**Kick-off: three-boom tunnel drilling jumbo with service basket**

Tunnelling contractors want a wheeled rig that drills a blast round with three drills at once, and lifts people to charge the holes and scale the roof. They move it from site to site and repair it underground with hand tools and a crane. We plan 30 a year. It is a middle-priced machine: downtime matters more than the last saving, but it must undercut the fully automated rigs.

**Drilling**
- Arched faces up to 14 m wide and 11 m high, with parallel 48 mm holes at least 3.5 m deep.
- At least 18 kW of percussion and 15 kN of feed force at each drill.
- Customers stock 4,305 mm rods, T38 at the machine end and R32 at the bit.

**People**
- Two operators, protected overhead, with a view of the face.
- A basket for 400 kg, its floor reaching 11 m, to EN 280. It must come down when all normal power has failed.

**Site supply**
- 380 V, 50 Hz, from a 400 A outlet up to 80 m behind the rig. The drilling motors may total 165 kW.
- Flushing water comes by hose.

**Travel, on its own engine**
- 10 km/h on the level, and a climb of 10°.
- Blasted floors: one wheel may stand 200 mm above the others. Ground clearance at least 300 mm.
- At most 20 m long, 3.8 m wide, 5 m high and 60 t.

Expect mud, spray, falling stones and poor light. Oil filters must be changeable without taking the large covers off.

We have the usual shops of a heavy-equipment maker: welding, machining, sheet-metal work, painting and assembly. Outside suppliers offer castings, forgings, extrusions, mouldings, gears, heat treatment, hydraulics and electrical equipment.

---

**1. What sizes the rig**

Four cases govern:
- a boom fully out and level
- a feed pushing 15 kN far from its boom's axis
- the basket level at full reach with 400 kg
- 60 t on a 10° ramp

Link masses are estimates until the first rig is weighed.

**2. Outer booms on lifting wings**

Three fixed booms would be simplest, but no fixed height works:
- With roots at the centre boom's 2.25 m, the crown reach is 9.4 m.
- Roots fixed at 4.56 m reach the crown, but stand 4.6 m across in travel.
- Roots fixed at 5.56 m, closer in, miss the bottom corners by about 0.9 m.

So each outer boom stands on a 1,700 mm wing that swings from 14° to 56° and lifts it 1.0 m. A parallel link keeps its post upright. The boom hangs ahead of the wing and twists it, so the arm is a closed box with diaphragms and a walled well for the cylinder.

The 125 mm cylinder pushes 258 kN at 21 MPa. Its lever is 0.78 m with the wing low and 0.43 m with it high, giving 201 and 110 kN m. The estimated loads are about 87 and 50 kN m.

**3. Booms that shorten for the road**

With booms and feeds drawn in, the rig is 18.1 m long. Fixed booms of full reach would add 2.5 m and break the 20 m limit. Each boom is therefore a 220 mm square tube inside a 280 mm one, both 16 mm thick, with 2,500 mm of stroke. Top and bottom bronze pads are strips near the webs, so the load enters the side walls and not the middle of a plate. Collars stiffen the mouth and arches the tail.

Reach, with feeds parallel:
- Height: 5,559 + 7,350 sin 55° + 100 + 997 = 12.7 m.
- Width: 2 × (2,040 + 7,640 sin 42° + 997) = 16.3 m.

Two 180 mm cylinders under the root both lift and swing the boom. Level, they give 0.85 × 2 × 534 kN × 0.51 m = 463 kN m, against about 200 kN m from the estimated weights.

**4. A head that puts the feed anywhere**

Tilt and swing at the head cancel the boom's angles. A bought helical actuator of 24 kN m rolls the feed ±180°, so one feed reaches floor, wall and roof. The rod runs up to 1.0 m from the roll axis, so the thrust turns the head with 15 kN m; the head cylinders give 32 kN m in swing. The dump cylinder gives 18 kN m, against 15 kN × 0.62 m = 9.3 kN m of thrust. With the feed rolled underneath, the weight of a far-forward feed comes on top. That sum has to be worked out before release; above 18 kN m, the cylinder or its crank must grow.

**5. Four metres of feed on a 5.85 m beam**

A direct cylinder with 4,040 mm of stroke would be over 8 m long when open. Instead, a cylinder of half that stroke moves two sheaves, and ropes double its motion. It must push 30 kN: 30,000 N / 2,463 mm² = 12.2 MPa before friction. The 9 mm ropes break at 70 kN and carry 15 kN.

The beam is extruded in 6061-T6. One die gives the V-guides, foot flanges and hollow core, and 90 beams a year use over 500 m of profile. Stainless strips take the wear under acetal slides, which sit in aluminium holders so that the bolts clamp metal only.

**6. The rock drill**

The oil's net area on the piston is 946 − 373 = 573 mm². At 19 MPa over 34 mm that is 370 J. I allow 330 J after losses, or 19.8 kW at 60 Hz. A damper behind the shank carries 22 kN, so 15 kN of feed doesn't push it back, but recoil does. The 450 N m motor turns the rod through 23:35 gears, giving 685 N m before losses.

The piston is case-hardened 16MnCr5, ground and running in bronze sleeves. The gears are hardened 42CrMo4.

**7. Basket boom**

One 3 m telescope would lift the floor to 10.3 m. Two lift it to 3,700 + 10,770 sin 60° − 134 = 12.9 m. Level, the two lift cylinders give 2 × 200 kN × 0.55 m = 220 kN m. The payload takes 3.92 kN × 11.5 m = 45 kN m, and the rest must carry boom and basket. A 24 V pump on the batteries can lower it without mains or diesel.

**8. Standing and travelling**

The rear axle rocks ±6° on a lengthwise pin, which allows 235 mm between its wheels. A rigid axle would lift a wheel off a blasted floor.

Four wheel drives of 22 kN m, with twin wheels in front, pull 44/0.685 + 44/0.62 = 135 kN. At 60 t, a 10° ramp takes 102 kN and rolling about 18 kN.

The front jacks slide out to 3.97 m between centres, on arms that slope 8°. Drawing them in lifts the feet by 65 mm, from 280 to 345 mm of clearance; level arms would miss 300 mm. Each arm is a welded box of 200 × 280 mm. At a jack's full 279 kN, the bending stress at the outer pads is 279 kN × 0.745 m / 1,455 cm³ = 143 MPa.

**9. Operators, power and hoses**

Two seats stand on a platform that rises 1,100 mm, under a 12 mm steel canopy that rises another 700 mm. Each runs on a welded pair of posts. Their sleeves leave 1.6 mm of play, because two welded posts must enter two sleeves at once.

Each boom has its own 55 kW motor and pump, so a failed motor or pump stops only one boom. Star-delta starters limit the inrush. A reel holds 100 m of cable.

Hoses that must lengthen lie in rolling loops: on a shelf for each drill boom, and along the basket boom. The six drill hoses pass over two drums that travel at half the drill's speed.

**10. Making 30 a year**

- *Frame, wings, lugs and holders:* S355 plate, cut, drilled and welded. Castings would need many patterns for few parts.
- *Booms and station posts:* sawn hollow section. The 280 mm boom tube, the basket boom's stages and the station's sleeves are not stock sizes and must be ordered or seam-welded.
- *Pivots:* lugs are spaced in a jig and line-bored after welding. Pins are 42CrMo4; most pivots run in pressed bronze bushes.
- *Hood, tank and cabinet:* bent S235 sheet.
- *Bought:* cylinders, actuators, wheel drives, engine, pumps, valves, rod tools and electrical units.

**11. Assembly and service**

1. Weld, bore and paint the frame.
2. Bolt on the outrigger beam. Two 90 mm shear pins carry its load; the bolts clamp.
3. Fit power units, tank and cabinet, then hood, reel and valve banks.
4. Add station, basket boom, wings, fenders, axle and wheels.
5. Build booms and feeds on stands, then hang them with eight M24 bolts each.
6. Route hoses, flush, set pressures and test the stops.

Filters lift out through a roof hatch, held by four M6 bolts. Five latched doors open the hood's sides.

**12. Check against the brief**

The model that follows still lacks the shorter wing posts and the thicker boom and wing steel; the rig isn't released without both.

- *Face 14 × 11 m:* width and height met, 16.3 × 12.7 m at the extremes, and 11.5 m high with the shorter wing posts. Bottom corners to be tested: they have only about 0.1 m to spare.
- *Holes 3.5 m:* met, 4.0 m, with the stocked rods and threads and a 48 mm bit. How parallel they run is to be tested.
- *Percussion 18 kW:* to be tested; 19.8 kW calculated.
- *Feed 15 kN:* pressure is sufficient. Sideways bowing of the cylinder's 45 mm rod, 2.4 m of it bare at full feed, has to be calculated together with the barrel, then tested; the gland may need a guide.
- *Operators:* two seats, met. View and the canopy's resistance to falling rock: to be tested.
- *Basket:* 11 m met, 12.9 m. 400 kg at full reach, emergency lowering and EN 280 as a whole: to be tested. The top rail stands 1,106 mm above the floor.
- *Supply:* met, 165 kW, about 360 A and 100 m of cable; water enters by hose. The cable's heating at full load with most of it still on the reel is to be tested. Three wound layers carry only about half the current of a cable laid out, so a geared limit switch on the reel's slip rings keeps drill motors off until enough cable is out; the test sets how much. Close to the outlet, crews will have to pull cable off before all three drills can run.
- *Speed:* met, 12 km/h; rolling takes 18 kN × 3.33 m/s = 60 kW of the engine's 194 kW. *Climb:* pull is sufficient; grip to be tested.
- *Floor steps and clearance:* met, 235 and 345 mm.
- *Length:* met, 18.1 m. *Width:* met, 3.4 m over the front feet, with wings raised and outer booms swung in.
- *Height 5 m:* missed. It is 6.1 m over the wing posts with wings raised and booms lowered; with wings lowered too, it is still 5.1 m, and 4.6 m wide. The wing posts must be 1.2 m shorter: 6.1 − 1.2 = 4.9 m, with a crown reach of 12.7 − 1.2 = 11.5 m. The boom mounts then come down to the wing arms and must stand ahead of them; the room there and the added twist have to be worked out. Until then, low passages mean removing the wings. Stability with raised booms needs a calculation and then a test, with the shorter posts too.
- *Mass:* not shown yet. 51 t is budgeted against 60 t; the first rig may weigh a few tonnes more, and the thicker steel adds to that. The weights must be summed again with it.
- *Filter access:* met; the 204 mm flanges pass a 540 × 280 mm hatch.
- *Mud, spray, stones, poor light:* a gasketed cabinet, lamp guards and flood lamps are drawn. Sealing, impact and light at the face are to be tested.
- *Repair underground:* main units are bolted or pinned; changing them with hand tools and a crane is to be tried on the first rig.
- *Price:* not costed.

The thinnest margins are in the steel. I estimate 320 MPa locally in the outer boom tube at full reach and 300 MPa at the edge of the wing's cylinder well, both in S355. A boom could fall if either gave way, so both must be thickened until they stay below 345 / 1.5 = 230 MPa. The plate this takes, and its weight on the cylinders, have to be calculated. These spots get strain gauges first. The station's play also lets its front edge hang about 5 mm low.

design.py (build123d, millimetres) builds the pieces and their assembly, and ends with product, the parts list, where each made piece names the folder of its shop programs. Its other words: bodies: what moves as one, the first standing still; joins: how the copies of a body hold; joints: a tree, each at 0 in the pose drawn; stops: copies that meet at the end of a range; loops: pins that close a linkage; couples: gears, screws, belts and cables; cables: drawn only; order: each copy with the way it comes from, and how far; show: about six seconds of the product at work; carries: the load of its use; yearly: how many are made in a year; spec: the ratings, loads, sizes and flows of such a product; drives: what moves each axis; tools: tool points with their payload. Part 1 of 7:

FILE: design.py
"""Three-boom tunnel drilling jumbo with wing arms and a service basket.

Sizes are in the rig's own frame: X forward from the front axle, Y across, Z up from the floor.
"""
import math
from collections import defaultdict, namedtuple

from build123d import *


Tube = namedtuple("Tube", "w h wall")
Fold = namedtuple("Fold", "path t r")
Rail = namedtuple("Rail", "path d wall r")
Ram = namedtuple("Ram", "bore rod stroke closed pin neck base_w end_w")
Jack = namedtuple("Jack", "bore rod stroke tip flange")
Swivel = namedtuple("Swivel", "piece high wide reach nose lug_t pin bush fork_pin fork_bush")
Tripod = namedtuple("Tripod", "name pin bush high wide offset lug_t back spread drop ball_x ball_z web_y swivel")
Pose = namedtuple("Pose", "swing lift out tilt slew roll extension")

POSES = {
    "left": Pose(-14.6, -0.5, 0, 5.6, 10.3, 1, 1060),
    "centre": Pose(0.3, 3.6, 0, -2.4, 0, 2, 1100),
    "right": Pose(9.6, -4.1, 0, 6.3, -7.7, -0.5, 480),
}
HOSE_HANG = {"left": (120, -400, -560), "centre": (0, -540, -440), "right": (0, -700, -440)}
HOSE_BIGHT = {"left": (250, 110, -140), "centre": (400, -10, -40), "right": (660, -100, -130)}  # the loop under each feed swings so far forward: it is long enough for full extension at full dump
WING_ANGLE, BASKET_SWING, BASKET_LIFT, BASKET_OUT, CANOPY_OUT = 56, 7.5, 40.3, 170, 530

WING_RANGE, SWING_RANGE, LIFT_RANGE, HEAD_RANGE, ROLL_RANGE, DUMP_RANGE = (14, 56), (-42, 42), (-42, 55), (-45, 45), (-180, 180), (-3, 95)
TILT_RANGE, BASKET_SWING_RANGE, BASKET_LIFT_RANGE, STEER_RANGE, ROCK_RANGE = (-LIFT_RANGE[1], 45), (-45, 45), (-16, 60), (-40, 32), (-6, 6)
OIL_MPA, STEEL_MPA, TRAVEL_SPEED = 21, 210_000, 3330

# Fits and threads
RUN, PRESS, PLAY = 0.06, 0.09, 0.5
PITCH = {3: 0.5, 6: 1, 8: 1.25, 10: 1.5, 12: 1.75, 16: 2, 20: 2.5, 24: 3}
CLEAR = {3: 3.2, 6: 6.6, 8: 9, 10: 11, 12: 13.5, 16: 17.5, 20: 22, 24: 26}
HEX_HEAD = {6: (10, 4), 8: (13, 5.3), 10: (16, 6.4), 12: (18, 7.5), 16: (24, 10), 20: (30, 12.5), 24: (36, 15)}
REAMED = (14, 40, 50, 60, 70, 80, 82.5, 90, 95, 100)
RING = {40: (37.5, 1.75), 50: (47, 2), 60: (57, 2), 70: (67, 2.5)}  # DIN 471: groove diameter, ring thickness
NUT_H, SINK_D, PIN_HEAD, PIN_CAP_T, PIN_FLANGE, PIN_FLANGE_PCD, PIN_FLANGE_T = 10.8, 27, 10, 12, 165, 135, 14
LUG_T, LUG_REACH, LUG_PIN, EYE_W = 20, 70, 40, 50
LUG_Y = (EYE_W + LUG_T) / 2 + PLAY
BOSS_D, BOSS_BORE, MAIN_PIN = 160, 100, 90

# Drill boom
OUTER_BOOM, INNER_BOOM = Tube(280, 280, 16), Tube(220, 220, 16)
BOOM_L, OUTER_SPAN, INNER_SPAN, CHEEK_T = 4850, (160, 3580), (290, 4720), 30  # fully out, the pads stand 630 apart
ROOT = Tripod("Root", 80, 95, 200, OUTER_BOOM.w, 180, 50, 150, 240, 510, 1900, 330, 90, Swivel("Root link", 200, 140, 110, 60, 50, "Root swing pin", "Root bush", "Fork pin", "Fork bush"))
HEAD = Tripod("Head", 60, 70, 160, INNER_BOOM.w, 110, 40, 130, 130, 330, 1210, 250, 52, Swivel("Tripod link", 90, 90, 90, 45, 30, "Link pin", "Link bush", "Link pin", "Link bush"))
LINK_PIN, LINK_BUSH, FORK_T, FORK_GAP, WEB_BACK = 50, 60, 30, 7, 25
LIFT_PIN, BALL_PIN, BALL_RATIO, BALL_W = 70, 60, 1.5, 59
SUPPORT_W, SUPPORT_T, HEAD_T = 540, 40, 30
SHELF_SPAN, SHELF_SIDES, SHELF_T, SHELF_RIM, STORE_X, STORE_R = (900, 2920), (-380, 260), 6, 50, 1300, 200  # the hose store on the shelf
SUPPORT_BOLTS = [(y, z) for y in (-225, 225) for z in (160, 20, -120, -260)]
PAD_GAP, PAD_T, PAD_L, PAD_W, PAD_PITCH, PAD_WEAR, LOCK_T, COLLAR_T = 14, 13.7, 160, 130, 76, 1.5, 2, 25  # the pads are shimmed to the tubes, and run on bare, greased tracks
EDGE_PAD_W, BOOM_PAD_Y, ARCH_T = 40, 58, 40  # top and bottom pads are pairs of strips, which bear beside the webs
TELESCOPE_PIN_X = 230
CLAMP_X, CLAMP_Z, CLAMP_PITCH, CLAMP_DEEP, BUNDLE = (1120, 1810, 2500), -112, 186, 105, 66
ROLL_Z, ROLL_FACE, ROLL_END, ROLL_TUBE_D, ROLL_FLANGE_T = 100, 740, 1270, 245, 25
ACTUATOR_R, ACTUATOR_PCD, ROLL_PCD, COVER_PCD, ENCODER_X, ROLL_TORQUE = 165, 380, 295, 160, 570, 24000
DUMP_X, DUMP_Z, FEED_Y, CROSS_TUBE_END, DUMP_RAM_Y = 1190, 205, 560, 150, 400
DUMP_CRANK, DUMP_ANCHOR_Z = (215, -115), 200
HOLDER_SPAN, HOLDER_W, HOLDER_T, HOLDER_LOW, HOLDER_TOP, SADDLE_T = (-700, 900), 160, 20, 130, 275, 25
SADDLE_X, JAW_L, JAW_PITCH, JAW_Y, JAW_PLAY = (-590, 640), 200, 130, 120, 0.4
BEAM_Z, FEED_BACK, EXTENSION_Z, GUSSET_T = 310, -3700, 215, 15
HOLDER_LOOP = Rail([(0, -60), (85, -60), (85, 60), (0, 60)], 12, 0, 25)

# Feed and rock drill
BEAM_L, FOOT_W, FOOT_T, ROD_Z, ROD_L, DRILL_TRAVEL = 5850, 190, 14, 310, 4305, 4040
BEAD = [(72, 128), (84, 126), (108, 150), (84, 174), (72, 172)]
STRIP = Fold(BEAD[::-1], 1, 4)
BEAM_BOLTS = [(s * y, z) for s in (-1, 1) for y, z in ((56, 30), (84, 150))]
SLIDE_L, SLIDE_Y, SLIDE_Z, SLIDE_BOLT_X, SLIDE_STRIP_T, CARRIAGE_Z, CARRIAGE_T, END_T = 480, 132, 120, (-195, -65, 65, 195), 6, 205, 20, 20
TAIL_PLATE_T = 25  # it carries the extension cylinder's lugs below the beam
SLIDE_SIDES, LINER_L, LINER_H, LINER_SEAT, POCKET_R, POCKET_RELIEF = (110, 150), 440, 48, 10, 6, 2  # the bolts clamp metal only; the plastic lies in a pocket
SLIDE_BOLTS = [(x, s * SLIDE_Y) for x in SLIDE_BOLT_X for s in (-1, 1)]
CRADLE_X, CARRIAGE_X, FEED_RAM_Z, SHEAVE_X, SHEAVE_Z, SHEAVE_D, SHEAVE_W = 800, 3570, 125, (450, 3620), 178, 176, 20
FEED_BORE, FEED_ROD, FEED_FORCE, SHEAVE_BEARING = 56, 45, 15000, (40, 62, 23)  # NA4908-2RS
SHEAVE_WASHER, SHEAVE_COLLAR = (62.25, 90, 2), (49, 0.6)  # ISO 6525; the collars clamp the inner ring alone
SHEAVE_THREAD, SHEAVE_PITCH, SHEAVE_PILOT, SHEAVE_REACH, SHEAVE_RELIEF, SHEAVE_SOCKET = 20, 1.5, 4, 23, (17.7, 2.5), (17, 12)  # each sheave pin is screwed into its boss, behind a pilot
ROPE_D, ROPE_Y, ROPE_Z, ROPE_GROOVE = 9, 81, SHEAVE_Z + SHEAVE_W / 2, 9.6  # compacted rope that breaks at 70 kN, on sheaves of 18 rope diameters
DRUM_X, DRUM_Y, DRUM_Z, DRUM_W, DRUM_LUG_T, DRUM_CORE, DRUM_RIB = -90, 240, 290, 80, 12, 210, 4  # two drums hang beside the beam, so that the moving hoses pass under the rock drill
DRILL_HOSES = (26, 18, 14)  # on each of two drums: percussion, rotation, water or air; compact hose SAE 100R17, whose largest bends to R100
BULKHEAD_X, BULKHEAD_Y, GUARD_X, BRACKET_Z, BRACKET_PITCH = 3660, 340, (300, 2000, 3950, 4400), 83, 110  # the bulkhead passes over the roll flange at full dump
HOSE_GUARD = Rail([(0, 0), (190, 0), (190, -105), (120, -105)], 16, 0, 36)
SHIELD_ANGLE, SHIELD_HALF, SHIELD_WING, SHIELD_Z, SHIELD_H, FLAP_PITCH = 28, 150, 100, 145, 470, 160
SHIELD_TIP = (-SHIELD_WING * math.sin(math.radians(SHIELD_ANGLE)), SHIELD_HALF + SHIELD_WING * math.cos(math.radians(SHIELD_ANGLE)))
SHIELD = Fold([SHIELD_TIP, (0, SHIELD_HALF), (0, -SHIELD_HALF), (SHIELD_TIP[0], -SHIELD_TIP[1])], 5, 8)
PAD_Z, STEM_L, GUIDE_BOLTS = 110, 100, [(y, z) for y in (-60, 60) for z in (-22, 22)]
BODY_SPAN, BODY_W, BODY_H, PISTON_D, PISTON_STROKE, PISTON_ROOM, STRIKE_X = (500, 1000), 120, 170, 50, 34, 50, 1050
TAIL_D, NOSE_D, SLEEVE_D, SLEEVE_L, SHANK_D, SEAL_DEEP, SEAL_W = 36, 45, 60, 100, 40, 4, 6
JOURNAL_PLAY, LAND_PLAY, SLEEVE_FIT = 0.03, 0.1, 0.02  # the sleeves guide the piston, and keep its lands off the steel
PISTON_LANDS, SLEEVE_SEALS, DRAIN_IN, TAIL_HOUSING_T = (660, 720, 815, 865), (12, 24), 40, 70  # the lands as the piston strikes; seals and drain from a sleeve's outer end
DAMPER_X, DAMPER_D, DAMPER_T, DAMPER_STROKE, DAMPER_STEP, DAMPER_SEALS, DAMPER_PORT, DAMPER_VENT = 1040, (70, 80), 80, 6, 30, (18, 48), 35, 20
THRUST_BEARING, SHANK_COLLAR, SHANK_HEX_L, BIT_L = (40, 68, 19), (60, 10), 105, 60  # 81208
CHUCK_BEARING, CUP_W, CUP_RIM, CHUCK_SHOULDER = (70, 100, 20), 16, 90, 80  # 32914, set with shims
DAMPER_STOP, NOSE_SPIGOT, SPIGOT_L, SPIGOT_PLAY = (108, 20), 80, 5, 0.03  # each housing is centred on the next
PISTON_X, GEAR_BACK = BODY_SPAN[0] - TAIL_HOUSING_T + PISTON_ROOM, DAMPER_X + DAMPER_T + DAMPER_STOP[1]
MODULE, GEAR_TEETH, PINION_TEETH, GEAR_W, CASE_T, GEAR_PLATE_T, SHANK_AF, SHANK_END = 4, 35, 23, 60, 70, 25, 41, 1680
MOTOR_Y, MOTOR_SHAFT, MOTOR_KEY, KEY_TOP, MOTOR_PITCH, MOTOR_PILOT, BACKLASH = MODULE * (GEAR_TEETH + PINION_TEETH) / 2, 32, 10, 19.3, 106.4, 82.5, 0.2  # SAE A flange
BODY_BOLTS = [(y, z) for y in (-42, 42) for z in (-66, 66)]
CASE_BOLTS, CASE_DOWELS, DOWEL_D, DOWEL_L = [(y, z) for y in (-82, 172) for z in (-82, 82)], [(80, -86), (80, 86)], REAMED[0], 100
DRILL_FEET = [(x, y) for x in (-170, 130) for y in (-38, 38)]
FLUSH_PCD, FLUSH_L, FLUSH_SEALS, GEAR_X, GEAR_FRONT = 128, 110, (30, 80), GEAR_BACK + GEAR_PLATE_T, GEAR_BACK + 2 * GEAR_PLATE_T + CASE_T
FLUSH_X, PINION_W = GEAR_FRONT + FLUSH_L / 2, CASE_T - 2 * PLAY
DRILL_VALVE_X, DRILL_VALVE_PITCH, DRILL_VALVE_H, ACCUMULATOR_X = sum(BODY_SPAN) / 2, (160, 76), 50, (740, 869)
GALLERY_D, GALLERIES = 66, {619: (26, 22), ACCUMULATOR_X[0]: (26, 22), 812: (8, 7), 843: (8, 7), ACCUMULATOR_X[1]: (26, 22)}  # place, width and port: switched, tank, return signal, blow signal, pressure
ANCHOR_X, BEAM_WALL_Y, BARREL_BOLT_X, SHEAVE_PIN, SEAT_T, ROD_GUIDE_T, FLAP_T, CLEAT_T = (710, 850), 68, (-170, -110), SHEAVE_BEARING[0], 25, 30, 8, 12
FLAP_BOLTS, ROD_GUIDE_MOUTH, SHEAVE_SEAT = [(-22, k * FLAP_PITCH) for k in (-1, 0, 1)], 58, SHEAVE_Z + (SHEAVE_W - SHEAVE_BEARING[2]) / 2

# Wings and pedestal
WING_X, WING_ROOT, WING_L, WING_LINK, TRUNNION, WING_FOOT = 485, (525, 2510), 1700, (-150, 545), (1140, 25), (750, 1390)
POST_W, WING_T, BOOM_ON_POST, POST_TOP, POST_OUT, CENTRE_BOOM_Z = 500, 30, (-135, 1640), 1840, 135, 2250
WING_LINK_PIN, WING_LINK_BUSH, WING_LINK_BOSS, WING_LINK_W, WING_LINK_Z = 70, 80, 110, 100, 187  # two bars, each over a bush
PEDESTAL_WALL_H, POST_WALLS, BASE_T, ARM_T = 850, (1660, 800), 30, 40
WEB_INSIDE, WEB_T, WEB_SPAN, DIAPHRAGM_X = (-92, 102), 20, (160, 1560), (180, 630, 1540)  # the arm is a closed box against the boom's twist
TRUNNION_W, TRUNNION_SOCKET = 250, 50  # the cylinder hangs in a walled well, with a closed cell on each side of it

# Basket boom and basket
STAGES = (Tube(280, 320, 16), Tube(220, 260, 16), Tube(160, 200, 12))
STAGE_SPANS, BASKET_L = ((-110, 3870), (85, 4190), (320, 4640)), 4770
STAGE_PIN_X, UNDER_PIN_X, TIP_PIN, TIP_BUSH, TIP_BOSS_D, HOSE_TRAY = 275, 470, 60, 70, 96, Tube(100, 140, 4)
TOWER, TOWER_X, TURRET_X, TURRET_SPAN, TOWER_LUG_T = Tube(400, 300, 20), -800, -350, (2811, 3500), 50
BASKET_PIVOT, LIFT_FOOT, LIFT_LUG = (260, 3700), (300, 3150), (1450, -360)
SWING_CRANK, SWING_CRANK_ANGLE, SWING_RAM_Z, SWING_ANCHOR = 270, 80, 2880, (-830, 400)
CARRIER, CARRIER_SPAN, CARRIER_AT, CARRIER_ARM_X = Tube(90, 90, 4), (800, 4400), (-220, 420), (4230, 4370)
UNDER_RAM_Z, LEVEL_LUG_X, LEVEL_ANCHOR_Z = -245, -260, 880
BASKET_W, BASKET_SPAN, BASKET_FLOOR, BASKET_FLOOR_T, TOE_H, RAIL_Z, RAIL_D = 1120, (145, 1270), -140, 6, 150, (480, 790, 955), 34  # the top rail stands 1.1 m above the floor (EN 280)
POST, MAST, MAST_Y, MAST_H, ROOF_TILT, BASKET_TAPER = Tube(40, 40, 3), Tube(60, 60, 5), 200, 1190, 23.5, 5
ROOF_SPAN, ROOF_HALF, ROOF_R, RIM_D, RIM_GAP = (-350, 420), 415, 50, 25, 490
TRAY_SPAN, TRAY_AT, YOKE_T, GUARD_OUT, CONTROL_PITCH = (400, 3480), (-(STAGES[0].w + HOSE_TRAY.w) / 2, 60), 15, 60, 270
SLOT_X, SLOT_L, SLOT_W, SLOT_PITCH, FLOOR_RIB_L = (200, 555, 910), 300, 14, 30, (2 * MAST_Y - MAST.w, 240)  # the slots stop a ball of 15 mm (EN 280)


def basket_side(x, out=0):
    """A point so far outside the basket's slanted side."""
    slant = math.radians(BASKET_TAPER)
    return x, BASKET_W / 2 - (x - BASKET_SPAN[0]) * math.tan(slant) + out / math.cos(slant)


def half_hoop(out):
    """Half of the basket's outline, from the middle of its back to the middle of its front, so far outside it."""
    return [(BASKET_SPAN[0] - out, PLAY), basket_side(BASKET_SPAN[0] - out, out), basket_side(BASKET_SPAN[1] + out, out), (BASKET_SPAN[1] + out, PLAY)]


def hoop(out):
    """A rail from one mast round the basket to the other, so far outside its outline."""
    back = BASKET_SPAN[0] - MAST.w / 2
    way = [(back, MAST_Y + MAST.h / 2), basket_side(back, out), basket_side(BASKET_SPAN[1] + out, out)]
    return way + [(x, -y) for x, y in way[::-1]]


TOE_BOARD, POST_INSET = Fold(half_hoop(-4), 4, 100), 4 + POST.w / 2
POST_SPOTS = [(BASKET_SPAN[1] - POST_INSET, y, 0) for y in (-210, 210)] + [(x, s * basket_side(x, -POST_INSET)[1], s * (90 - BASKET_TAPER)) for x in (330, 820) for s in (-1, 1)]
HAND_RAIL, GUARD_RAIL = Rail(hoop(RAIL_D / 2 - 4), RAIL_D, 3, 110), Rail(hoop(RAIL_D / 2 - 4 + GUARD_OUT), RAIL_D, 3, 110)
RIM_SIDE = [(ROOF_SPAN[1] + RIM_D / 2, RIM_GAP / 2), (ROOF_SPAN[1] + RIM_D / 2, ROOF_HALF + RIM_D / 2), (ROOF_SPAN[0] - RIM_D / 2, ROOF_HALF + RIM_D / 2)]
ROOF_RIM = Rail(RIM_SIDE + [(x, -y) for x, y in RIM_SIDE[::-1]], RIM_D, 2, ROOF_R + RIM_D / 2)

# Carrier
WIDTH, WHEELBASE, TYRE_D, TYRE_W, TWIN_Y, TWIN_PITCH, DISC_T, WHEEL_PCD = 2926, 4170, 1370, 375, 1050, 450, 14, 335
AXLE_Z, DRIVE_Y, DRIVE_PLATE_T, DRIVE_PILOT, FRONT_AXLE = TYRE_D / 2, 780, 30, 100, Tube(220, 220, 20)
DRIVE_BOLTS = [(x, y) for x in (-160, 160) for y in (-65, 65)] + [(0, -175), (0, 175), (-175, 0), (175, 0)]
REAR_TYRE_D, REAR_TYRE_W, RIM_W, REAR_RIM_W = 1240, 320, 246, 216  # 12.00-24 on the rear axle, which rocks under the deck
REAR_AXLE_Z, REAR_AXLE_W, REAR_AXLE_T, THRUST_T, AXLE_PLAY = REAR_TYRE_D / 2, 240, 180, 10, 2  # the flame-cut axle has play on each side, between two welded bolsters
KINGPIN_Y, KNUCKLE_OUT, STEER_ARM, STEER_ANCHOR = 950, 130, (260, -60), (-330, -330)  # the kingpin stands 175 inside the tyre's middle
STEER_PIN, STEER_BUSH, PRONG_T, PRONG_R, THROAT, ANCHOR_T, TIE_ROD_W = 60, 70, 30, 55, 115, 70, 80  # each joint is a fork round a bushed lug
ANCHOR_HALF, ANCHOR_EYE_T, ANCHOR_EYE_REACH = 100, 67, 80  # the anchor's eye is faced on both sides after welding, midway in the cylinder's fork
LUG_FORK, ANCHOR_FORK, TIE_ROD_L = ROOT.lug_t + 2 * PLAY, ANCHOR_T + 2 * PLAY, 2 * (KINGPIN_Y + STEER_ARM[1])
FRAME_HALF, FRAME_T, FRAME_LOW, FRAME_TOP, DECK_T, FRAME_SPAN, DECK_HALF, DECK_NOSE, NOSE_TOP = 530, 60, 450, 1395, 30, (-8370, 1485), 1400, 780, 1080
DECK_Z, CROSS_X, BUMPER_T, NOSE_T = FRAME_TOP + DECK_T, (TOWER_X + 190, TOWER_X - 190, -2300, -3400, -5000, -6400), 70, 40
BELLIES, BRACKET_X, STEP_X = ((-1880, 3260, -2850), (-5600, 1900, -5700)), (-860, -3060, -5700, -6900, -8000), -1960
CLIP_SPOTS, REAR_JACK_GAP, SIDE_SEAM, DECK_SEAM = [(y, z) for z in (790, 900) for y in (-800, 800)], 60, CROSS_X[3], BRACKET_X[1]
NOSE_BOLTS, SHEAR_PINS = [(y, z) for y in (-590, 590) for z in (640, 740, 840, 940)], [(-720, 790), (720, 790)]  # the pins carry the rig's weight, the bolts only clamp
FENDER = Fold([(-790, 1475), (590, 1475), (760, 1340), (915, 1060), (915, 940)], 5, 10)
FENDER_IN, BEARER, BEARER_X, FENDER_BOLT_Y, MARKER_Y, MARKER_UP = 560, Tube(80, 50, 10), (-480, 120), (680, 1340), 700, 75
OUTRIGGER_T, OUTRIGGER_SLOPE, OUTRIGGER_Z, OUTRIGGER_END, OUTRIGGER_ARM, ARM_START, ARM_PIN, ARM_GUIDE_SPAN = 30, 8, 865, 1370, Tube(200, 280, 20), 700, 155, (230, 1350)
ARM_FLANGE_T, ARM_PAD_Y = 25, (OUTRIGGER_ARM.w - EDGE_PAD_W) / 2  # the arm is a welded box, whose strips bear over its webs
OUTRIGGER_BOX = Tube(OUTRIGGER_ARM.w + 2 * (PAD_GAP + OUTRIGGER_T), OUTRIGGER_ARM.h + 2 * (PAD_GAP + OUTRIGGER_T), OUTRIGGER_T)
OUTRIGGER_X, LASHING_EYES = FRAME_SPAN[1] + NOSE_T + OUTRIGGER_BOX.w / 2, (1050, 1340)
JACK_Y, JACK_TUBE, JACK_Z, JACK_H, JACK_PLATE_T, REAR_JACK_X, SOLE_T, FOOT_H = 1985, Tube(260, 180, 12), (425, 520), 640, 20, -5300, 15, 65
FOOT_BALL, SOCKET_D, SOCKET_H, SOCKET_PITCH, BALL_NECK, JACK_EYE_X = 80, 110, 70, 80, 55, 95
REAR_JACK_Y, JACK_LAMP_AT, HOSE_BOX_AT = FRAME_HALF + REAR_JACK_GAP + JACK_TUBE.h / 2, (1955, 955), (-170, -1120)
PANEL_LAMP_Y, JACK_LAMP_Z, LAMP_W, LAMP_H, LAMP_LEAD_HOLE = (-220, -85, 85, 220), (-75, 75), 100, 76, (105, 1010)
LAMP_PLATE_T, PANEL_Z, PANEL_BOLTS, LAMP_GUARD = 12, 820, [(-150, -130), (150, -130)], Tube(220, 300, 5)
LAMP_SHELF, SHELF_LAMP_Y, SHELF_LAMP_Z, SHELF_H = Fold([(19, -115), (19, 0), (170, 0)], 10, 16), 70, -78, 220  # a lamp clears the bend as it is screwed in
BOX_HOLES, DECK_HOLE_X, FRONT_HOLE, STATION_GROMMET, EXHAUST_AT, EARTH_AT = [(-200, 170), (0, 130), (200, 130)], -4800, (-760, 330), (-900, 200), (-6580, 400), (-6300, -1180)
LEAD_HOLE, HOSE_HOLE, BOX_HOLE, DECK_HOLE, DECK_HOLE_Y, AXLE_HOLE_Y, JACK_PORT = 18, 56, 92, 115, 400, 380, 220
HOSE_BOX = Fold([(-300, 0), (-300, 300), (300, 300), (300, 0)], 5, 8)
VALVE_X, VALVE_Y, VALVE_Z, VALVE_PITCH, VALVE_W = -1180, 680, (1780, 2180), 560, 40
MANIFOLD_Z, MANIFOLD_DEEP, STANDBY_PORTS, FLUSH_PORTS, FLUSH_ROW = 2400, 110, (-200, -120, -40, 40, 120, 200), (-180, -60, 60, 180), 28

# Operator's station
STATION_SPAN, STATION_HALF, STATION_Z, STATION_T, WALL_H = (-2990, -1330), 1080, 2545, 20, 980
TOE_GAP, BACK_WALL_H, SLEEVE_H, TRIP_L, TRIP_PITCH, TRIP_Y = 120, 1100, 420, 1560, 1530, 1045  # lowered, the floor leaves room for a foot (ISO 13854)
GUIDE, SLEEVE, GUIDE_X, GUIDE_Y, CANOPY_Y, CANOPY_TOP, CANOPY_T = Tube(140, 140, 8), Tube(201, 201, 16), -2700, 380, 770, 4097, 12  # the sleeves are wide enough for a welded pair of posts to run free in them
STATION_WALL = Fold([(-2100, STATION_HALF - 15), (STATION_SPAN[1] - 15, STATION_HALF - 15), (STATION_SPAN[1] - 15, 15 - STATION_HALF), (-2100, 15 - STATION_HALF)], 5, 10)
BACK_WALL = Fold([(GUIDE_X, 15 - STATION_HALF), (STATION_SPAN[0] + 15, 15 - STATION_HALF), (STATION_SPAN[0] + 15, STATION_HALF - 15), (GUIDE_X, STATION_HALF - 15)], 5, 10)
CANOPY = Fold([(-3000, -170), (-2850, 0), (-1400, 0), (-1290, -60)], CANOPY_T, 36)
DESK = Fold([(-1790, 800), (-1790, 850), (-1345, 850)], 6, 10)  # a shelf, open below for the knees
DESK_W, DESK_X, DESK_Y, SEAT_Y, SEAT_PITCH, FLOOD_X, FLOOD_DROP = 1460, -1660, (-560, 0, 560), 400, 280, -1420, 170
STATION_RAM_X, CANOPY_RAM_X, CANOPY_RAM_Z, SEAT_X, FLOOR_BEAM = -2850, -2500, 3640, -2100, Tube(60, 100, 5)

# Hood and what stands under it
HOOD_FRONT, HOOD_PANEL, HOOD_TOP, HOOD_HALF, HOOD_RAIL, HOOD_RAIL_Y, HOOD_END_T, HOOD_PITCH = -3100, 1300, 2620, 1385, Tube(120, 60, 8), 1210, 10, 1100
HOOD_BACK, REEL_BOLT_PITCH = HOOD_FRONT - 3 * HOOD_PANEL, 860
HOOD_SIDE = Fold([(HOOD_RAIL_Y + 2, HOOD_TOP), (1300, HOOD_TOP), (HOOD_HALF, 2250), (HOOD_HALF, DECK_Z + 5)], 5, 8)
HOOD_ROW, SILL_Z, UNIT_FOOT, FILTER_X, STARTER_PITCH, CONTROLLER_PITCH, BOARD_T, REEL_FLANGE_T = 30, DECK_Z + HOOD_RAIL.w / 2, 20, (130, 400), 360, 240, 1.6, 10
DOOR_W, DOOR_H, DOOR_T, DOOR_Z, DOOR_LAP, DOOR_RANGE, HINGE_PITCH, HINGE_OUT, LATCH_IN, LATCH_PITCH, LATCH_T = 1060, 630, 5, 1890, 30, (0, 110), 440, 10, 35, 70, 12
CABINET = Fold([(-200, 900), (200, 900), (200, 5), (-200, 5)], 5, 8)
CABINET_AT, CABINET_L, BOARD_SIZE, BOARD_HOLES = (-5600, -1030), 1200, (160, 100), [(x, y) for x in (-74, 0, 74) for y in (-44, 44)]
BOARD_CHANNELS, BOARD_INLET, BOARD_SIGNALS = (-36, -12, 12, 36, 60), (-64, 32), (-64, -32)
TANK_COVER_T, DOOR_FRAME_W, GASKET_T, GASKET_SQUEEZE, COVER_T = 12, 40, 3, 0.5, 3
CABINET_SILL, CABINET_DOOR_W, CABINET_DOOR_H, CABINET_LATCHES = 125, 1240, 780, {"upper": -280, "lower": 280}
CABINET_DOOR_Z, DOOR_SEAL, DOOR_GAP = CABINET_SILL + CABINET_DOOR_H / 2, (15, 3), DOOR_T - COVER_T
BAY_SPAN, BAY_RISE, NARROW_DOOR_W, NARROW_DOOR_X = (-6280, -4840), 115, 530, -6650  # the cabinet's door stands in an open bay of the hood
FIXED_LEAF_BOLTS, DOOR_LEAF_BOLTS = [(-34, z) for z in (-38, -12)], [(66, z) for z in (12, 38)]
MANHOLE_D, MANHOLE_PCD, MANHOLE_X, DRAIN_X, SIGHT_GLASS, TANK_BOSS_L = 300, 345, -300, -450, (150, 700), 15
BREAKER_SPOT, BREAKER_DEEP = (-430, 640), 170
PANEL_UNITS = {  # spots on the mounting plate, and the pitch of the two bolts
    "Main breaker": ([BREAKER_SPOT], STARTER_PITCH),
    "Starter": ([(x, 640) for x in (-145, 140, 425)], STARTER_PITCH),
    "Earth bar": ([(-545, 230)], CONTROLLER_PITCH),
    "Controller": ([(x, 230) for x in (-420, -245, -70, 105)], CONTROLLER_PITCH),
    "Charger": ([(460, 230)], CONTROLLER_PITCH),
    "Safety relay": ([(285, 340)], 130),
}
PANEL_Y, BOARD_SPOT, CABINET_END_T, TRANSIT_Y, TRANSIT_T, TRANSIT_BOLTS = 188, (283, 150), 15, -50, 20, [(y, z) for y in (-115, 15) for z in (140, 450, 760)]
TRANSITS = {"Front": {740: 30, 680: 30, 620: 30, 400: 12, 340: 10, 300: 10, 240: 12, 200: 12, 160: 12, 500: 10}, "Rear": {720: 16, 680: 16, 560: 55, 200: 16, 300: 10}}  # height and size of each cable
PLUG_AT, PLUG_R, STEP_BUTTON, REEL_BUTTON = (-8150, 1000), 85, (900, 1270), (0, -600)
FILTER_BORE, FILTER_PCD, STUB_Y, STUB_Z, STUB_L, CELL_POST = 130, 175, (-180, -60, 60, 180), 75, 60, 190
TANK = Fold([(345, 805), (345, 5), (-345, 5), (-345, 805)], 5, 8)
TANK_AT, TANK_L, TANK_BOLTS, CABINET_BOLTS = (-5600, 880), 1200, (1290, 500), (1000, 160)
HATCH_AT, HATCH_SIZE, HATCH_PITCH = (TANK_AT[0] + (sum(FILTER_X) - HOOD_FRONT - HOOD_BACK) / 2, TANK_AT[1]), (540, 280), (570, 200)  # one in each roof panel; the filters come out through the middle one
UNITS = {  # spots on the deck, and the pitch of the four bolts
    "Power pack": ([(-4150, y) for y in (-850, 0, 850)], (350, 406)),
    "Diesel unit": ([(-5950, 0)], (1000, 760)),
    "Compressor": ([(-6640, -900)], (500, 380)),
    "Water pump": ([(-6640, 900)], (500, 380)),
    "Emergency pump": ([(-3250, 920)], (150, 260)),
    "Battery": ([(-3250, y) for y in (-430, 430)], (150, 540)),
}
REEL_X, REEL_Z, REEL_D, REEL_W, REEL_CORE, REEL_SHAFT, REEL_STAND_Y, REEL_STAND_T, CABLE_WAY = -7700, 2100, 1200, 900, 610, 80, 510, 30, 58

# Cylinders
RAMS = {
    "Root": Ram(180, 90, 980, 1490, LIFT_PIN, 130, 40, ROOT.swivel.wide + 2 * (FORK_T + PLAY)),
    "Head": Ram(110, 56, 630, 928, BALL_PIN, 90, 40, HEAD.swivel.wide + 2 * (FORK_T + PLAY)),
    "Telescope": Ram(140, 100, 2500, 3600, LUG_PIN, 70, 247, 187),
    "Utility": Ram(90, 45, 420, 670, LUG_PIN, 70, EYE_W, EYE_W),
    "Steering": Ram(100, 50, 320, 1090, STEER_PIN, THROAT + FORK_T, ANCHOR_FORK + 2 * PRONG_T, LUG_FORK + 2 * PRONG_T),
    "Extension": Ram(80, 60, 1800, 2230, LUG_PIN, 70, 119, EYE_W),
    "Lift": Ram(110, 56, 650, 1260, LIFT_PIN, 130, BALL_W, BALL_W),
    "Under": Ram(125, 90, 3000, 3470, LUG_PIN, 70, EYE_W, EYE_W),
    "Stage": Ram(100, 80, 3000, 4010, LUG_PIN, 70, 187, 133),
    "Outrigger": Ram(63, 40, 470, 1120, LUG_PIN, 70, 227, 159),
}
EXTENSION_X = FEED_BACK + LUG_REACH + RAMS["Extension"].stroke + RAMS["Extension"].closed
JACKS = {"Jack": Jack(130, 105, 470, BALL_NECK + 5, 280), "Station": Jack(63, 45, 1100, STATION_T + TOE_GAP, 160), "Canopy": Jack(63, 45, 700, 425, 160)}
JACK_FLANGE_T, CAP_L, CAP_CHAMFER, PISTON_L, GLAND_L = 20, 25, 0.3, 50, 50
WING_BORE, WING_ROD, WING_STROKE, WING_GLAND = 125, 85, 480, 440

# Pins: diameter and grip; bushes: bore, outside and length. Each serves wherever its size fits
PINS = {
    "Root swing pin": (ROOT.pin, ROOT.high + 2 * (ROOT.lug_t + PLAY)),
    "Root lift pin": (ROOT.pin, ROOT.wide + 2 * CHEEK_T),
    "Root ball pin": (LIFT_PIN, ROOT.wide + 2 * (CHEEK_T + BALL_W + PLAY)),
    "Head swing pin": (HEAD.pin, HEAD.high + 2 * (HEAD.lug_t + PLAY)),
    "Head lift pin": (HEAD.pin, HEAD.wide + 2 * CHEEK_T),
    "Head ball pin": (BALL_PIN, HEAD.wide + 2 * (CHEEK_T + BALL_W + PLAY)),
    "Link pin": (LINK_PIN, RAMS["Head"].end_w),
    "Fork pin": (LIFT_PIN, RAMS["Root"].end_w),
    "Lug pin": (LUG_PIN, 2 * LUG_Y + LUG_T),
    "Outer boom pin": (LUG_PIN, OUTER_BOOM.w + 2 * CHEEK_T),
    "Inner boom pin": (LUG_PIN, INNER_BOOM.w),
    "Holder pin": (LUG_PIN, HOLDER_W),
    "Drum pin": (LUG_PIN, 2 * (DRUM_W + DRUM_LUG_T + PLAY)),
    "Dump shaft": (MAIN_PIN, FEED_Y + HOLDER_W / 2 + CROSS_TUBE_END),
    "Wing link pin": (WING_LINK_PIN, POST_W),
    "Wing foot pin": (BALL_PIN, 70 + 2 * (WING_T + PLAY)),
    "Basket boom pin": (MAIN_PIN, STAGES[0].w + 2 * (CHEEK_T + PLAY)),
    "Basket pin": (TIP_PIN, STAGES[2].w + 2 * (CHEEK_T + LUG_T + PLAY)),
    "Outrigger pin": (LUG_PIN, OUTRIGGER_BOX.w),
    "Steering pin": (STEER_PIN, RAMS["Steering"].end_w),
    "Pendulum pin": (MAIN_PIN, REAR_AXLE_W + 2 * (FRAME_T + AXLE_PLAY)),
}
BUSHES = {"Root bush": (ROOT.pin, ROOT.bush, 80), "Head bush": (HEAD.pin, HEAD.bush, 60), "Link bush": (LINK_PIN, LINK_BUSH, HEAD.swivel.wide), "Fork bush": (LIFT_PIN, 80, 65),
          "Main bush": (MAIN_PIN, BOSS_BORE, 100), "Wing bush": (MAIN_PIN, BOSS_BORE, 150), "Shank bush": (SHANK_D, 50, GEAR_PLATE_T), "Reel bush": (REEL_SHAFT, 95, REEL_STAND_T),
          "Steering bush": (STEER_PIN, STEER_BUSH, ROOT.lug_t)}

S355, S235, ALLOY, CASE_STEEL, BRONZE, ACETAL = "structural steel S355", "mild steel S235", "alloy steel 42CrMo4", "case-hardening steel 16MnCr5", "phosphor bronze", "acetal (POM)"
ORANGE, RED, GREY, BLACK, ZINC, BUFF = "#ef4716 paint", "#a8291c paint", "#434750 paint", "#1d1e20 paint", "zinc steel", "#c9b88a paint"
FORE, AFT, UP, DOWN, ACROSS, SIDES = Vector(1, 0, 0), Vector(-1, 0, 0), Vector(0, 0, 1), Vector(0, 0, -1), Vector(0, 1, 0), (-1, 1)


# ---------------------------------------------------------------- Sketches and features

PIECES = {}


def title(function):
    return function.__name__[5:].replace("_", " ").capitalize()


def made(material, finish, **more):
    """Enters a piece that the shop makes in the parts list."""
    def enter(function):
        PIECES[title(function)] = {"folder": function.__name__[5:], "material": material, "finish": finish, **more}
        return function
    return enter


def bought(name, finish=None, kg=None, material="steel", **more):
    """Enters a bought piece in the parts list."""
    def enter(function):
        PIECES[title(function)] = {"bought": name, **({"finish": finish, "material": material, "grams": round(kg * 1000)} if finish else {}), **more}
        return function
    return enter


def thread(d, start, end, male=False, pitch=None):
    return {"male": male, "d": d, "pitch": pitch or PITCH[d], "from": list(start), "to": list(end)}


def polar(r, angle):
    return r * math.cos(math.radians(angle)), r * math.sin(math.radians(angle))


def circle_of(pcd, count):
    return [polar(pcd / 2, (k + 0.5) * 360 / count) for k in range(count)]


def corners(dx, dy, x=0, y=0):
    return [(x + i * dx / 2, y + j * dy / 2) for i in SIDES for j in SIDES]


def pair_at(pitch):
    return [(s * pitch / 2, 0) for s in SIDES]


def shifted(spots, x, y):
    return [(a + x, b + y) for a, b in spots]


def rounded_path(points, closed):
    """Lines through points (x, y), with an arc at each point (x, y, radius)."""
    spots, turns = [Vector(*p[:2]) for p in points], []
    for k, (point, here) in enumerate(zip(points, spots)):
        if len(point) < 3 or not point[2]:
            turns.append([here])
            continue
        back, on = (spots[k - 1] - here).normalized(), (spots[(k + 1) % len(spots)] - here).normalized()
        half, r = math.acos(back.dot(on)) / 2, point[2]
        turns.append([here + back * (r / math.tan(half)), here + (back + on).normalized() * (r / math.sin(half) - r), here + on * (r / math.tan(half))])
    return chained(turns, closed)


def chained(turns, closed=True):
    """A wire through corners (one point) and arcs (three points)."""
    edges = []
    for turn, following in zip(turns, turns[1:] + turns[:1] * closed):
        if len(turn) == 3:
            edges.append(Edge.make_three_point_arc(*turn))
        if (turn[-1] - following[0]).length > 1e-6:
            edges.append(Edge.make_line(turn[-1], following[0]))
    return Wire(edges)


def outline(*points):
    return Face(rounded_path(points, True))


def symmetric(*points):
    """An outline from its half on +x."""
    return outline(*points, *((-p[0], *p[1:]) for p in points[::-1] if p[0]))


def rectangle(x0, x1, y0, y1, r=0):
    return outline((x0, y0, r), (x1, y0, r), (x1, y1, r), (x0, y1, r))


def disc(d, x=0, y=0):
    return Face(Wire.make_circle(d / 2, Plane((x, y, 0))))


def hexagon(flats):
    return outline(*(polar(flats / math.sqrt(3), 60 * k) for k in range(6)))


def lobed(*circles):
    """The outline drawn tight, anticlockwise, round circles (x, y, radius) and corners (x, y)."""
    centres, radii = [Vector(*c[:2]) for c in circles], [c[2] if len(c) > 2 else 0 for c in circles]
    runs = [(b - a, ra - rb) for a, b, ra, rb in zip(centres, centres[1:] + centres[:1], radii, radii[1:] + radii[:1])]
    normals = [math.degrees(math.atan2(run.Y, run.X) - math.acos(less / run.length)) for run, less in runs]
    turns = []
    for k, (centre, r) in enumerate(zip(centres, radii)):
        sweep_angle = (normals[k] - normals[k - 1]) % 360
        turns.append([centre + Vector(*polar(r, normals[k - 1] + sweep_angle * f)) for f in (0, 0.5, 1)] if r else [centre])
    return Face(chained(turns))


def hollow_section(tube):
    """A cold-formed rectangular hollow section."""
    w, h, t = tube.w / 2, tube.h / 2, tube.wall
    return Face(rectangle(-w, w, -h, h, 2 * t).outer_wire(), [rectangle(t - w, w - t, t - h, h - t, t).outer_wire()])


def annulus(d, bore):
    return Face(Wire.make_circle(d / 2), [Wire.make_circle(bore / 2)])


def fold_section(fold):
    """The edge of a bent sheet, whose metal lies to the left of its path."""
    spots = [Vector(*p) for p in fold.path]
    lefts = [UP.cross(b - a).normalized() for a, b in zip(spots, spots[1:])]
    near, far = [], []
    for here, before, after in zip(spots, lefts[:1] + lefts, lefts + lefts[-1:]):
        there, turn = here + (before + after) * (fold.t / (1 + before.dot(after))), before.cross(after).Z
        bent = abs(turn) > 1e-9
        near.append((here.X, here.Y, bent * (fold.r + fold.t * (turn > 0))))
        far.append((there.X, there.Y, bent * (fold.r + fold.t * (turn < 0))))
    return outline(*near, *far[::-1])


def gear_section(teeth):
    """Involute teeth of 20 degrees, the first on +x."""
    pitch_r, involute = MODULE * teeth / 2, lambda a: math.tan(a) - a
    base, root, tip = pitch_r * math.cos(math.radians(20)), pitch_r - 1.25 * MODULE, pitch_r + MODULE
    half = lambda r: math.degrees((math.pi * MODULE / 2 - BACKLASH) / (2 * pitch_r) + involute(math.radians(20)) - involute(math.acos(min(base / r, 1))))
    flank, turns, flare = (base, pitch_r, tip), [], math.degrees((base - root) / root / 4)
    for k in range(teeth):
        spot = lambda r, s: Vector(*polar(r, k * 360 / teeth + s * (half(r) + flare * (r < base))))
        turns += [[spot(root, -1)], [spot(r, -1) for r in flank], [spot(r, 1) for r in flank[::-1]], [spot(root, 1)]]
    return Face(chained(turns))


def plate(sketch, t, mode=Mode.ADD):
    """Extrudes a sketch evenly to both sides."""
    extrude(sketch, t / 2, both=True, mode=mode)


def prism(sketch, start, end, plane=Plane.XY, mode=Mode.ADD):
    extrude(plane.offset(start) * sketch, end - start, dir=plane.z_dir, mode=mode)


def block(x0, x1, y0, y1, z0, z1, r=0, mode=Mode.ADD):
    prism(rectangle(x0, x1, y0, y1, r), z0, z1, mode=mode)


def turned(*profile, mode=Mode.ADD):
    """Revolves a profile of (radius, z) about Z."""
    revolve(Plane.XZ * outline(*profile), Axis.Z, mode=mode)


def windows(*sketches, plane=Plane.XY, reach=1500):
    extrude([plane * s for s in sketches], reach, both=True, mode=Mode.SUBTRACT)


def holes(d, *spots, plane=Plane.XY, reach=1500):
    windows(*(disc(d, *spot) for spot in spots or [(0, 0)]), plane=plane, reach=reach)


def tapped(d, depth, way, *mouths):
    """Blind tapped holes, drilled three pitches deeper than their thread."""
    core, drilled = (d - PITCH[d]) / 2, depth + 3 * PITCH[d]
    section = Plane.XZ * outline((0, 0), (d / 2, 0), (d / 2, depth), (core, depth), (core, drilled), (0, drilled + 0.6 * core))
    for mouth in mouths:
        revolve(Plane(mouth, z_dir=way) * section, Axis(mouth, way), mode=Mode.SUBTRACT)


def bent_tube(rail):
    path = rounded_path([rail.path[0], *((*p, rail.r) for p in rail.path[1:-1]), rail.path[-1]], False)
    section = annulus(rail.d, rail.d - 2 * rail.wall) if rail.wall else disc(rail.d)
    sweep(Plane(path @ 0, x_dir=UP, z_dir=path % 0) * section, path)


# ---------------------------------------------------------------- Families of pieces


def pin(d, grip):
    """A headed pin, its shank along +z: to 70 mm with a groove for a DIN 471 ring, above that tapped for a cap."""
    r, head = (d - RUN) / 2, d / 2 + 7
    end = grip + PLAY + 10 * (d in RING)
    with BuildPart() as p:
        turned((0, -PIN_HEAD), (head - 1, -PIN_HEAD), (head, 1 - PIN_HEAD), (head, 0), (r, 0), (r, end - 2), (r - 2, end), (0, end))
        if d in RING:
            prism(annulus(d, RING[d][0]), grip + PLAY, grip + PLAY + RING[d][1] + 0.15, mode=Mode.SUBTRACT)
        else:
            tapped(20, 36, DOWN, (0, 0, end))
    return p.part


def plain_pin(d, length):
    with BuildPart() as p:
        turned((0, 0), (d / 2 - 1, 0), (d / 2, 1), (d / 2, length - 1), (d / 2 - 1, length), (0, length))
    return p.part


def flanged_pin(length):
    r = (MAIN_PIN - RUN) / 2
    with BuildPart() as p:
        turned((0, -PIN_FLANGE_T), (PIN_FLANGE / 2 - 1, -PIN_FLANGE_T), (PIN_FLANGE / 2, 1 - PIN_FLANGE_T), (PIN_FLANGE / 2, 0), (r, 0), (r, length - 2), (r - 2, length), (0, length))
        holes(CLEAR[12], *circle_of(PIN_FLANGE_PCD, 4))
    return p.part


def bush(bore, outside, length, fit=PRESS):
    """A bush as turned: pressing it in closes its bore to size."""
    a, b = (bore + fit) / 2, (outside + fit) / 2
    with BuildPart() as p:
        turned((a, 0), (b - 1, 0), (b, 1), (b, length - 1), (b - 1, length), (a + 1, length), (a, length - 1))
    return p.part


def ring(d):
    groove, t = RING[d]
    with BuildPart() as p:
        prism(annulus(d + 10, groove), 0, t)
        windows(rectangle(0, d, -3, 3))
    return p.part


def grommet(d, t):
    """A rubber edge guard for a hole in a plate that lies below z = 0."""
    r, wall = d / 2, min(d / 9, 5)
    with BuildPart() as p:
        turned((r - wall, -t - 3), (r, -t - 3), (r + 0.8, -t), (r, -t), (r, 0), (r + 4, 0), (r + 4, 3), (r - wall, 3))
    return p.part


def hex_bolt(d, length):
    with BuildPart() as p:
        prism(hexagon(HEX_HEAD[d][0]), 0, HEX_HEAD[d][1])
        prism(disc(d), -length, 0)
    return p.part


def cap_screw(d, length):
    with BuildPart() as p:
        prism(disc(1.5 * d + (d < 12)), 0, d)
        prism(disc(d), -length, 0)
        prism(hexagon(0.8 * d), d / 2, d, mode=Mode.SUBTRACT)
    return p.part


def countersunk_screw(d, length):
    with BuildPart() as p:
        turned((0, -length), (d / 2, -length), (d / 2, -0.62 * d), (1.12 * d, 0), (0, 0))
        prism(hexagon(0.62 * d), -0.3 * d, 0, mode=Mode.SUBTRACT)
    return p.part


def barrel_d(bore):
    return bore + 2 * min(round(bore / 9), 10)

def clevis(wide, neck):
    """A fork round a pin along Y, whose back lies at z = neck."""
    half = math.copysign(TIE_ROD_W / 2, neck)
    plate(Plane.XZ * lobed((0, 0, PRONG_R), (half, neck), (-half, neck)), wide)
    block(-THROAT, THROAT, PRONG_T - wide / 2, wide / 2 - PRONG_T, -THROAT, THROAT, mode=Mode.SUBTRACT)


def ram_barrel(ram, ball=False, valve=35, forked=False):
    """A cylinder's barrel along +z from its eye, whose pin lies along Y."""
    bottom = ram.neck + CAP_L
    top, r = bottom + ram.stroke + PISTON_L, barrel_d(ram.bore) / 2
    with BuildPart() as p:
        turned((0, ram.neck), (r - CAP_CHAMFER * r, ram.neck), (r, ram.neck + CAP_L), (r, top + GLAND_L), (ram.rod / 2, top + GLAND_L), (ram.rod / 2, top), (ram.bore / 2, top), (ram.bore / 2, bottom), (0, bottom))
        if forked:
            clevis(ram.base_w, ram.neck)
        else:
            plate(Plane.XZ * disc(2 * ram.pin), ram.base_w)
            block(-0.6 * ram.pin, 0.6 * ram.pin, -18, 18, 0, ram.neck)
        if valve:
            block(r - 6, r + valve, -28, 28, ram.neck + 30, ram.neck + 140, 4)
        if ball:
            Sphere(BALL_RATIO * ram.pin / 2 + 0.15, rotation=(90, 0, 0), mode=Mode.SUBTRACT)
        else:
            holes(ram.pin, plane=Plane.XZ)
    return p.part


def piston_rod(bore, rod, start, end):
    """A rod from z = end down to its piston, whose back is at z = start."""
    a, b = rod / 2 - 0.1, bore / 2 - 0.1
    turned((0, start), (b, start), (b, start + PISTON_L), (a, start + PISTON_L), (a, end), (0, end))


def ram_rod(ram, swivel=None):
    """A cylinder's rod along -z from its eye, or from the fork that straddles a swivel."""
    with BuildPart() as p:
        neck = swivel.nose + FORK_GAP + FORK_T if swivel else ram.pin + 12
        piston_rod(ram.bore, ram.rod, ram.neck + CAP_L - ram.closed, -neck)
        if swivel:
            plate(Plane.XZ * lobed((0, 0, swivel.nose), (-swivel.nose, -neck), (swivel.nose, -neck)), ram.end_w)
            block(-neck, neck, -swivel.wide / 2 - PLAY, swivel.wide / 2 + PLAY, FORK_T - neck, neck, mode=Mode.SUBTRACT)
        else:
            plate(Plane.XZ * disc(2 * ram.pin), ram.end_w)
            block(-0.6 * ram.pin, 0.6 * ram.pin, -18, 18, -neck, 0)
        holes(PINS[swivel.fork_pin][0] if swivel else ram.pin, plane=Plane.XZ)
    return p.part


def jack_bolts(jack):
    return corners(jack.flange - 44, jack.flange - 44)


def jack_barrel(jack):
    """A cylinder with a flange at its gland: the barrel lies on -z, the flange on +z."""
    top, r = JACK_FLANGE_T - GLAND_L, barrel_d(jack.bore) / 2
    bottom = top - jack.stroke - PISTON_L
    with BuildPart() as p:
        prism(disc(2 * r), bottom - CAP_L, 0)
        block(-jack.flange / 2, jack.flange / 2, -jack.flange / 2, jack.flange / 2, 0, JACK_FLANGE_T, 22)
        turned((0, bottom), (jack.bore / 2, bottom), (jack.bore / 2, top), (jack.rod / 2, top), (jack.rod / 2, JACK_FLANGE_T), (0, JACK_FLANGE_T), mode=Mode.SUBTRACT)
        holes(CLEAR[16], *jack_bolts(jack))
    return p.part


ROD_THREAD = [thread(20, (0, 0, 0), (0, 0, -45))]


def jack_rod(jack):
    with BuildPart() as p:
        piston_rod(jack.bore, jack.rod, -GLAND_L - jack.stroke - PISTON_L - jack.tip, 0)
        tapped(20, 45, DOWN, (0, 0, 0))
    return p.part


def cylinder(name, part, finish=BLACK, **more):
    """Enters a part of a bought hydraulic cylinder, with the mass of its steel and oil."""
    c = RAMS.get(name) or JACKS[name]
    length = c.closed if name in RAMS else c.stroke + 150
    kg = {"barrel": (barrel_d(c.bore) ** 2 - 0.9 * c.bore ** 2) * (c.stroke + 125) + 100 * c.bore ** 2, "rod": c.rod ** 2 * length + 90 * c.bore ** 2, "ball": 2e5, "socket": 5e5}[part] * 6.2e-6
    sensor = "" if name in (*JACKS, "Outrigger", "Steering") else " and stroke transducer"
    return bought(f"hydraulic cylinder {c.bore}/{c.rod} x {c.stroke}, 210 bar, with load-holding valve{sensor} ({name.lower()})", finish if part in ("barrel", "socket") else "chrome", round(kg, 1), **more)


# ---------------------------------------------------------------- Drill boom


def cross(t):
    """The crossed-pin block of a tripod: the swing pin along Z, the lift pin along Y."""
    half, reach = t.wide / 2 - PLAY, t.pin - 5
    with BuildPart() as p:
        plate(lobed((0, 0, t.pin), (t.offset - reach, -half), (t.offset + reach, -half), (t.offset + reach, half), (t.offset - reach, half)), t.high)
        holes(t.bush)
        holes(t.bush, (t.offset, 0), plane=Plane.XZ)
    return p.part


def swing_lug(t):
    with BuildPart() as p:
        plate(lobed((0, 0, t.pin + 5), (-t.back, t.pin + 50), (-t.back, -t.pin - 50)), t.lug_t)
        holes(t.pin)
    return p.part


def link_lug(t):
    bore, waist = PINS[t.swivel.pin][0], t.web_y + t.swivel.lug_t / 2
    with BuildPart() as p:
        plate(lobed((0, -t.spread, bore), (-WEB_BACK, -waist), (-WEB_BACK, waist), (0, t.spread, bore), (-t.back, t.spread + 25), (-t.back, -t.spread - 25)), t.swivel.lug_t)
        holes(bore, (0, -t.spread), (0, t.spread))
    return p.part


def rib_span(t):
    """From the upper link lug to the lower swing lug."""
    return t.swivel.high / 2 + PLAY + t.swivel.lug_t - t.drop, -t.high / 2 - PLAY - t.lug_t


def lug_web(t, low, high):
    """Boxes the lugs of a tripod against the slanting push of its cylinders."""
    with BuildPart() as p:
        plate(rectangle(-t.back, -WEB_BACK, low, high), t.swivel.lug_t)
    return p.part


def swivel_link(s):
    """The crossed link at a cylinder's foot: it swings about Y, and the fork's pin lies along Z."""
    back, top = -s.wide / 2, s.high / 2
    with BuildPart() as p:
        plate(lobed((back, top), (back, -top), *[(-back, -top)] * (top > s.nose), (s.reach, 0, s.nose), *[(-back, top)] * (top > s.nose)), s.wide)
        holes(BUSHES[s.bush][1], plane=Plane.XZ)
        holes(BUSHES[s.fork_bush][1], (s.reach, 0))
    return p.part


def fork_cheek(t, *ram_pins):
    half = t.wide / 2 - 30
    with BuildPart() as p:
        plate(lobed((0, 0, t.pin + 5), (300, -half), (480, 0, 35), (300, half)), CHEEK_T)
        holes(t.pin)
        for x in ram_pins:
            holes(LUG_PIN, (x, 0))
    return p.part


def ball_cheek(bore, *foot):
    with BuildPart() as p:
        plate(lobed((0, 0, 70), *foot), CHEEK_T)
        holes(bore)
    return p.part


def pad_bolts(end):
    return [end - PAD_L / 2 + s * PAD_PITCH / 2 for s in SIDES]


def wall_holes(d, *stations, edge=0):
    """Holes through all four walls of a boom tube; in top and bottom, so far to each side of the middle."""
    holes(d, *((x, z) for x in sorted({-edge, edge}) for z in stations), plane=Plane.XZ)
    holes(d, *((0, z) for z in stations), plane=Plane.YZ)


@made(S355, ORANGE)
def make_support_plate():
    with BuildPart() as p:
        plate(rectangle(-SUPPORT_W / 2, SUPPORT_W / 2, -ROOT.drop - 180, 200, 30), SUPPORT_T)
        holes(CLEAR[24], *SUPPORT_BOLTS)
    return p.part


@made(S355, ORANGE)
def make_head_plate():
    with BuildPart() as p:
        plate(symmetric((135, -140, 20), (225, 10, 60), (225, HEAD.drop + 90, 12)), HEAD_T)
        holes(20, *((y, z + ROLL_Z) for y, z in circle_of(ACTUATOR_PCD, 8)))
    return p.part


@made(ALLOY, ORANGE)
def make_root_cross():
    return cross(ROOT)


@made(S355, ORANGE)
def make_root_swing_lug():
    return swing_lug(ROOT)


@made(S355, ORANGE)
def make_root_link_lug():
    return link_lug(ROOT)


@made(S355, ORANGE)
def make_root_ball_cheek():
    top = ROOT.ball_z - 24
    return ball_cheek(LIFT_PIN, (260, top - 110), (260, top), (-70, top))


@cylinder(ROOT.name, "barrel")
def make_root_barrel():
    return ram_barrel(RAMS[ROOT.name], ball=True)


@cylinder(ROOT.name, "rod")
def make_root_rod():
    return ram_rod(RAMS[ROOT.name], ROOT.swivel)


@cylinder(ROOT.name, "ball")
def make_root_ball():
    return bearing_ball(RAMS[ROOT.name].pin)


@made(ALLOY, ORANGE)
def make_head_cross():
    return cross(HEAD)


@made(S355, ORANGE)
def make_head_swing_lug():
    return swing_lug(HEAD)


@made(S355, ORANGE)
def make_head_link_lug():
    return link_lug(HEAD)


@made(S355, ORANGE)
def make_head_ball_cheek():
    top = HEAD.ball_z + 60
    return ball_cheek(BALL_PIN, (0, top), (-150, top))


@cylinder(HEAD.name, "barrel")
def make_head_barrel():
    return ram_barrel(RAMS[HEAD.name], ball=True)


@cylinder(HEAD.name, "rod")
def make_head_rod():
    return ram_rod(RAMS[HEAD.name], HEAD.swivel)


@cylinder(HEAD.name, "ball")
def make_head_ball():
    return bearing_ball(RAMS[HEAD.name].pin)


def bearing_ball(bore):
    """The inner ring of the spherical plain bearing in a tripod cylinder's eye."""
    with BuildPart() as p:
        Sphere(BALL_RATIO * bore / 2)
        plate(annulus(3 * bore, bore), BALL_W, mode=Mode.INTERSECT)
    return p.part


@made(S355, ORANGE)
def make_root_fork_cheek():
    return fork_cheek(ROOT, TELESCOPE_PIN_X)


@made(S355, ORANGE)
def make_head_fork_cheek():
    return fork_cheek(HEAD)


@made(ALLOY, ORANGE)
def make_tripod_link():
    return swivel_link(HEAD.swivel)


@made(ALLOY, ORANGE)
def make_root_link():
    return swivel_link(ROOT.swivel)


@made(S355, ORANGE)
def make_root_lug_web():
    return lug_web(ROOT, -ROOT.swivel.high / 2 - PLAY, ROOT.swivel.high / 2 + PLAY)


@made(S355, ORANGE)
def make_root_lug_rib():
    return lug_web(ROOT, *rib_span(ROOT))


@made(S355, ORANGE)
def make_head_lug_web():
    return lug_web(HEAD, -HEAD.swivel.high / 2 - PLAY, HEAD.swivel.high / 2 + PLAY)


@made(S355, ORANGE)
def make_head_lug_rib():
    return lug_web(HEAD, *rib_span(HEAD))


@made(S355, ORANGE)
def make_outer_boom():
    with BuildPart() as p:
        prism(hollow_section(OUTER_BOOM), *OUTER_SPAN)
        holes(LUG_PIN, (0, TELESCOPE_PIN_X), plane=Plane.YZ)
        wall_holes(CLEAR[12], *pad_bolts(OUTER_SPAN[1]), edge=BOOM_PAD_Y)
    return p.part


@made(S355, ORANGE)
def make_inner_boom():
    with BuildPart() as p:
        prism(hollow_section(INNER_BOOM), *INNER_SPAN)
        holes(LUG_PIN, (0, TELESCOPE_PIN_X + RAMS["Telescope"].closed), plane=Plane.YZ)
        wall_holes(12, *pad_bolts(INNER_SPAN[0] + PAD_L), edge=BOOM_PAD_Y)
    return p.part


@made(S355, ORANGE)
def make_tail_arch():
    """Two of them brace the inner boom under its tail strips; the cylinder and its eye pass between them."""
    half = INNER_BOOM.w / 2 - INNER_BOOM.wall
    with BuildPart() as p:
        plate(symmetric((half, LUG_PIN + 3), (half, half, INNER_BOOM.wall + 1)), ARCH_T)
        holes(barrel_d(RAMS["Telescope"].bore) + 6)
    return p.part


def mouth_collar(tube):
    w, h = tube.w / 2, tube.h / 2
    with BuildPart() as p:
        plate(rectangle(-w - 28, w + 28, -h - 28, h + 28, 50), COLLAR_T)
        windows(rectangle(-w - 0.2, w + 0.2, -h - 0.2, h + 0.2, 2 * tube.wall))  # cut to the measured tube, and the pads are shimmed to it
    return p.part


@made(S355, ORANGE)
def make_boom_collar():
    return mouth_collar(OUTER_BOOM)


def wear_pad(width):
    with BuildPart() as p:
        block(-PAD_L / 2, PAD_L / 2, -width / 2, width / 2, -PAD_T, 0)
        holes(12, *pair_at(PAD_PITCH))
    return p.part


@made(BRONZE, "bronze")
def make_wear_pad():
    return wear_pad(PAD_W)


@made(BRONZE, "bronze")
def make_wear_strip():
    return wear_pad(EDGE_PAD_W)


@made(S235, ZINC)
def make_pad_lock_plate():
    with BuildPart() as p:
        plate(rectangle(-52, 52, -18, 18, 3), LOCK_T)  # its corners are knocked up against the bolt heads
        holes(CLEAR[12], *pair_at(PAD_PITCH))
    return p.part


def tail_pad(width):
    with BuildPart() as p:
        block(-PAD_L / 2, PAD_L / 2, -width / 2, width / 2, 0, PAD_T)
        with Locations(*((x, y, PAD_T) for x, y in pair_at(PAD_PITCH))):
            CounterSinkHole(CLEAR[12] / 2, SINK_D / 2 + PAD_WEAR, counter_sink_angle=90)
    return p.part
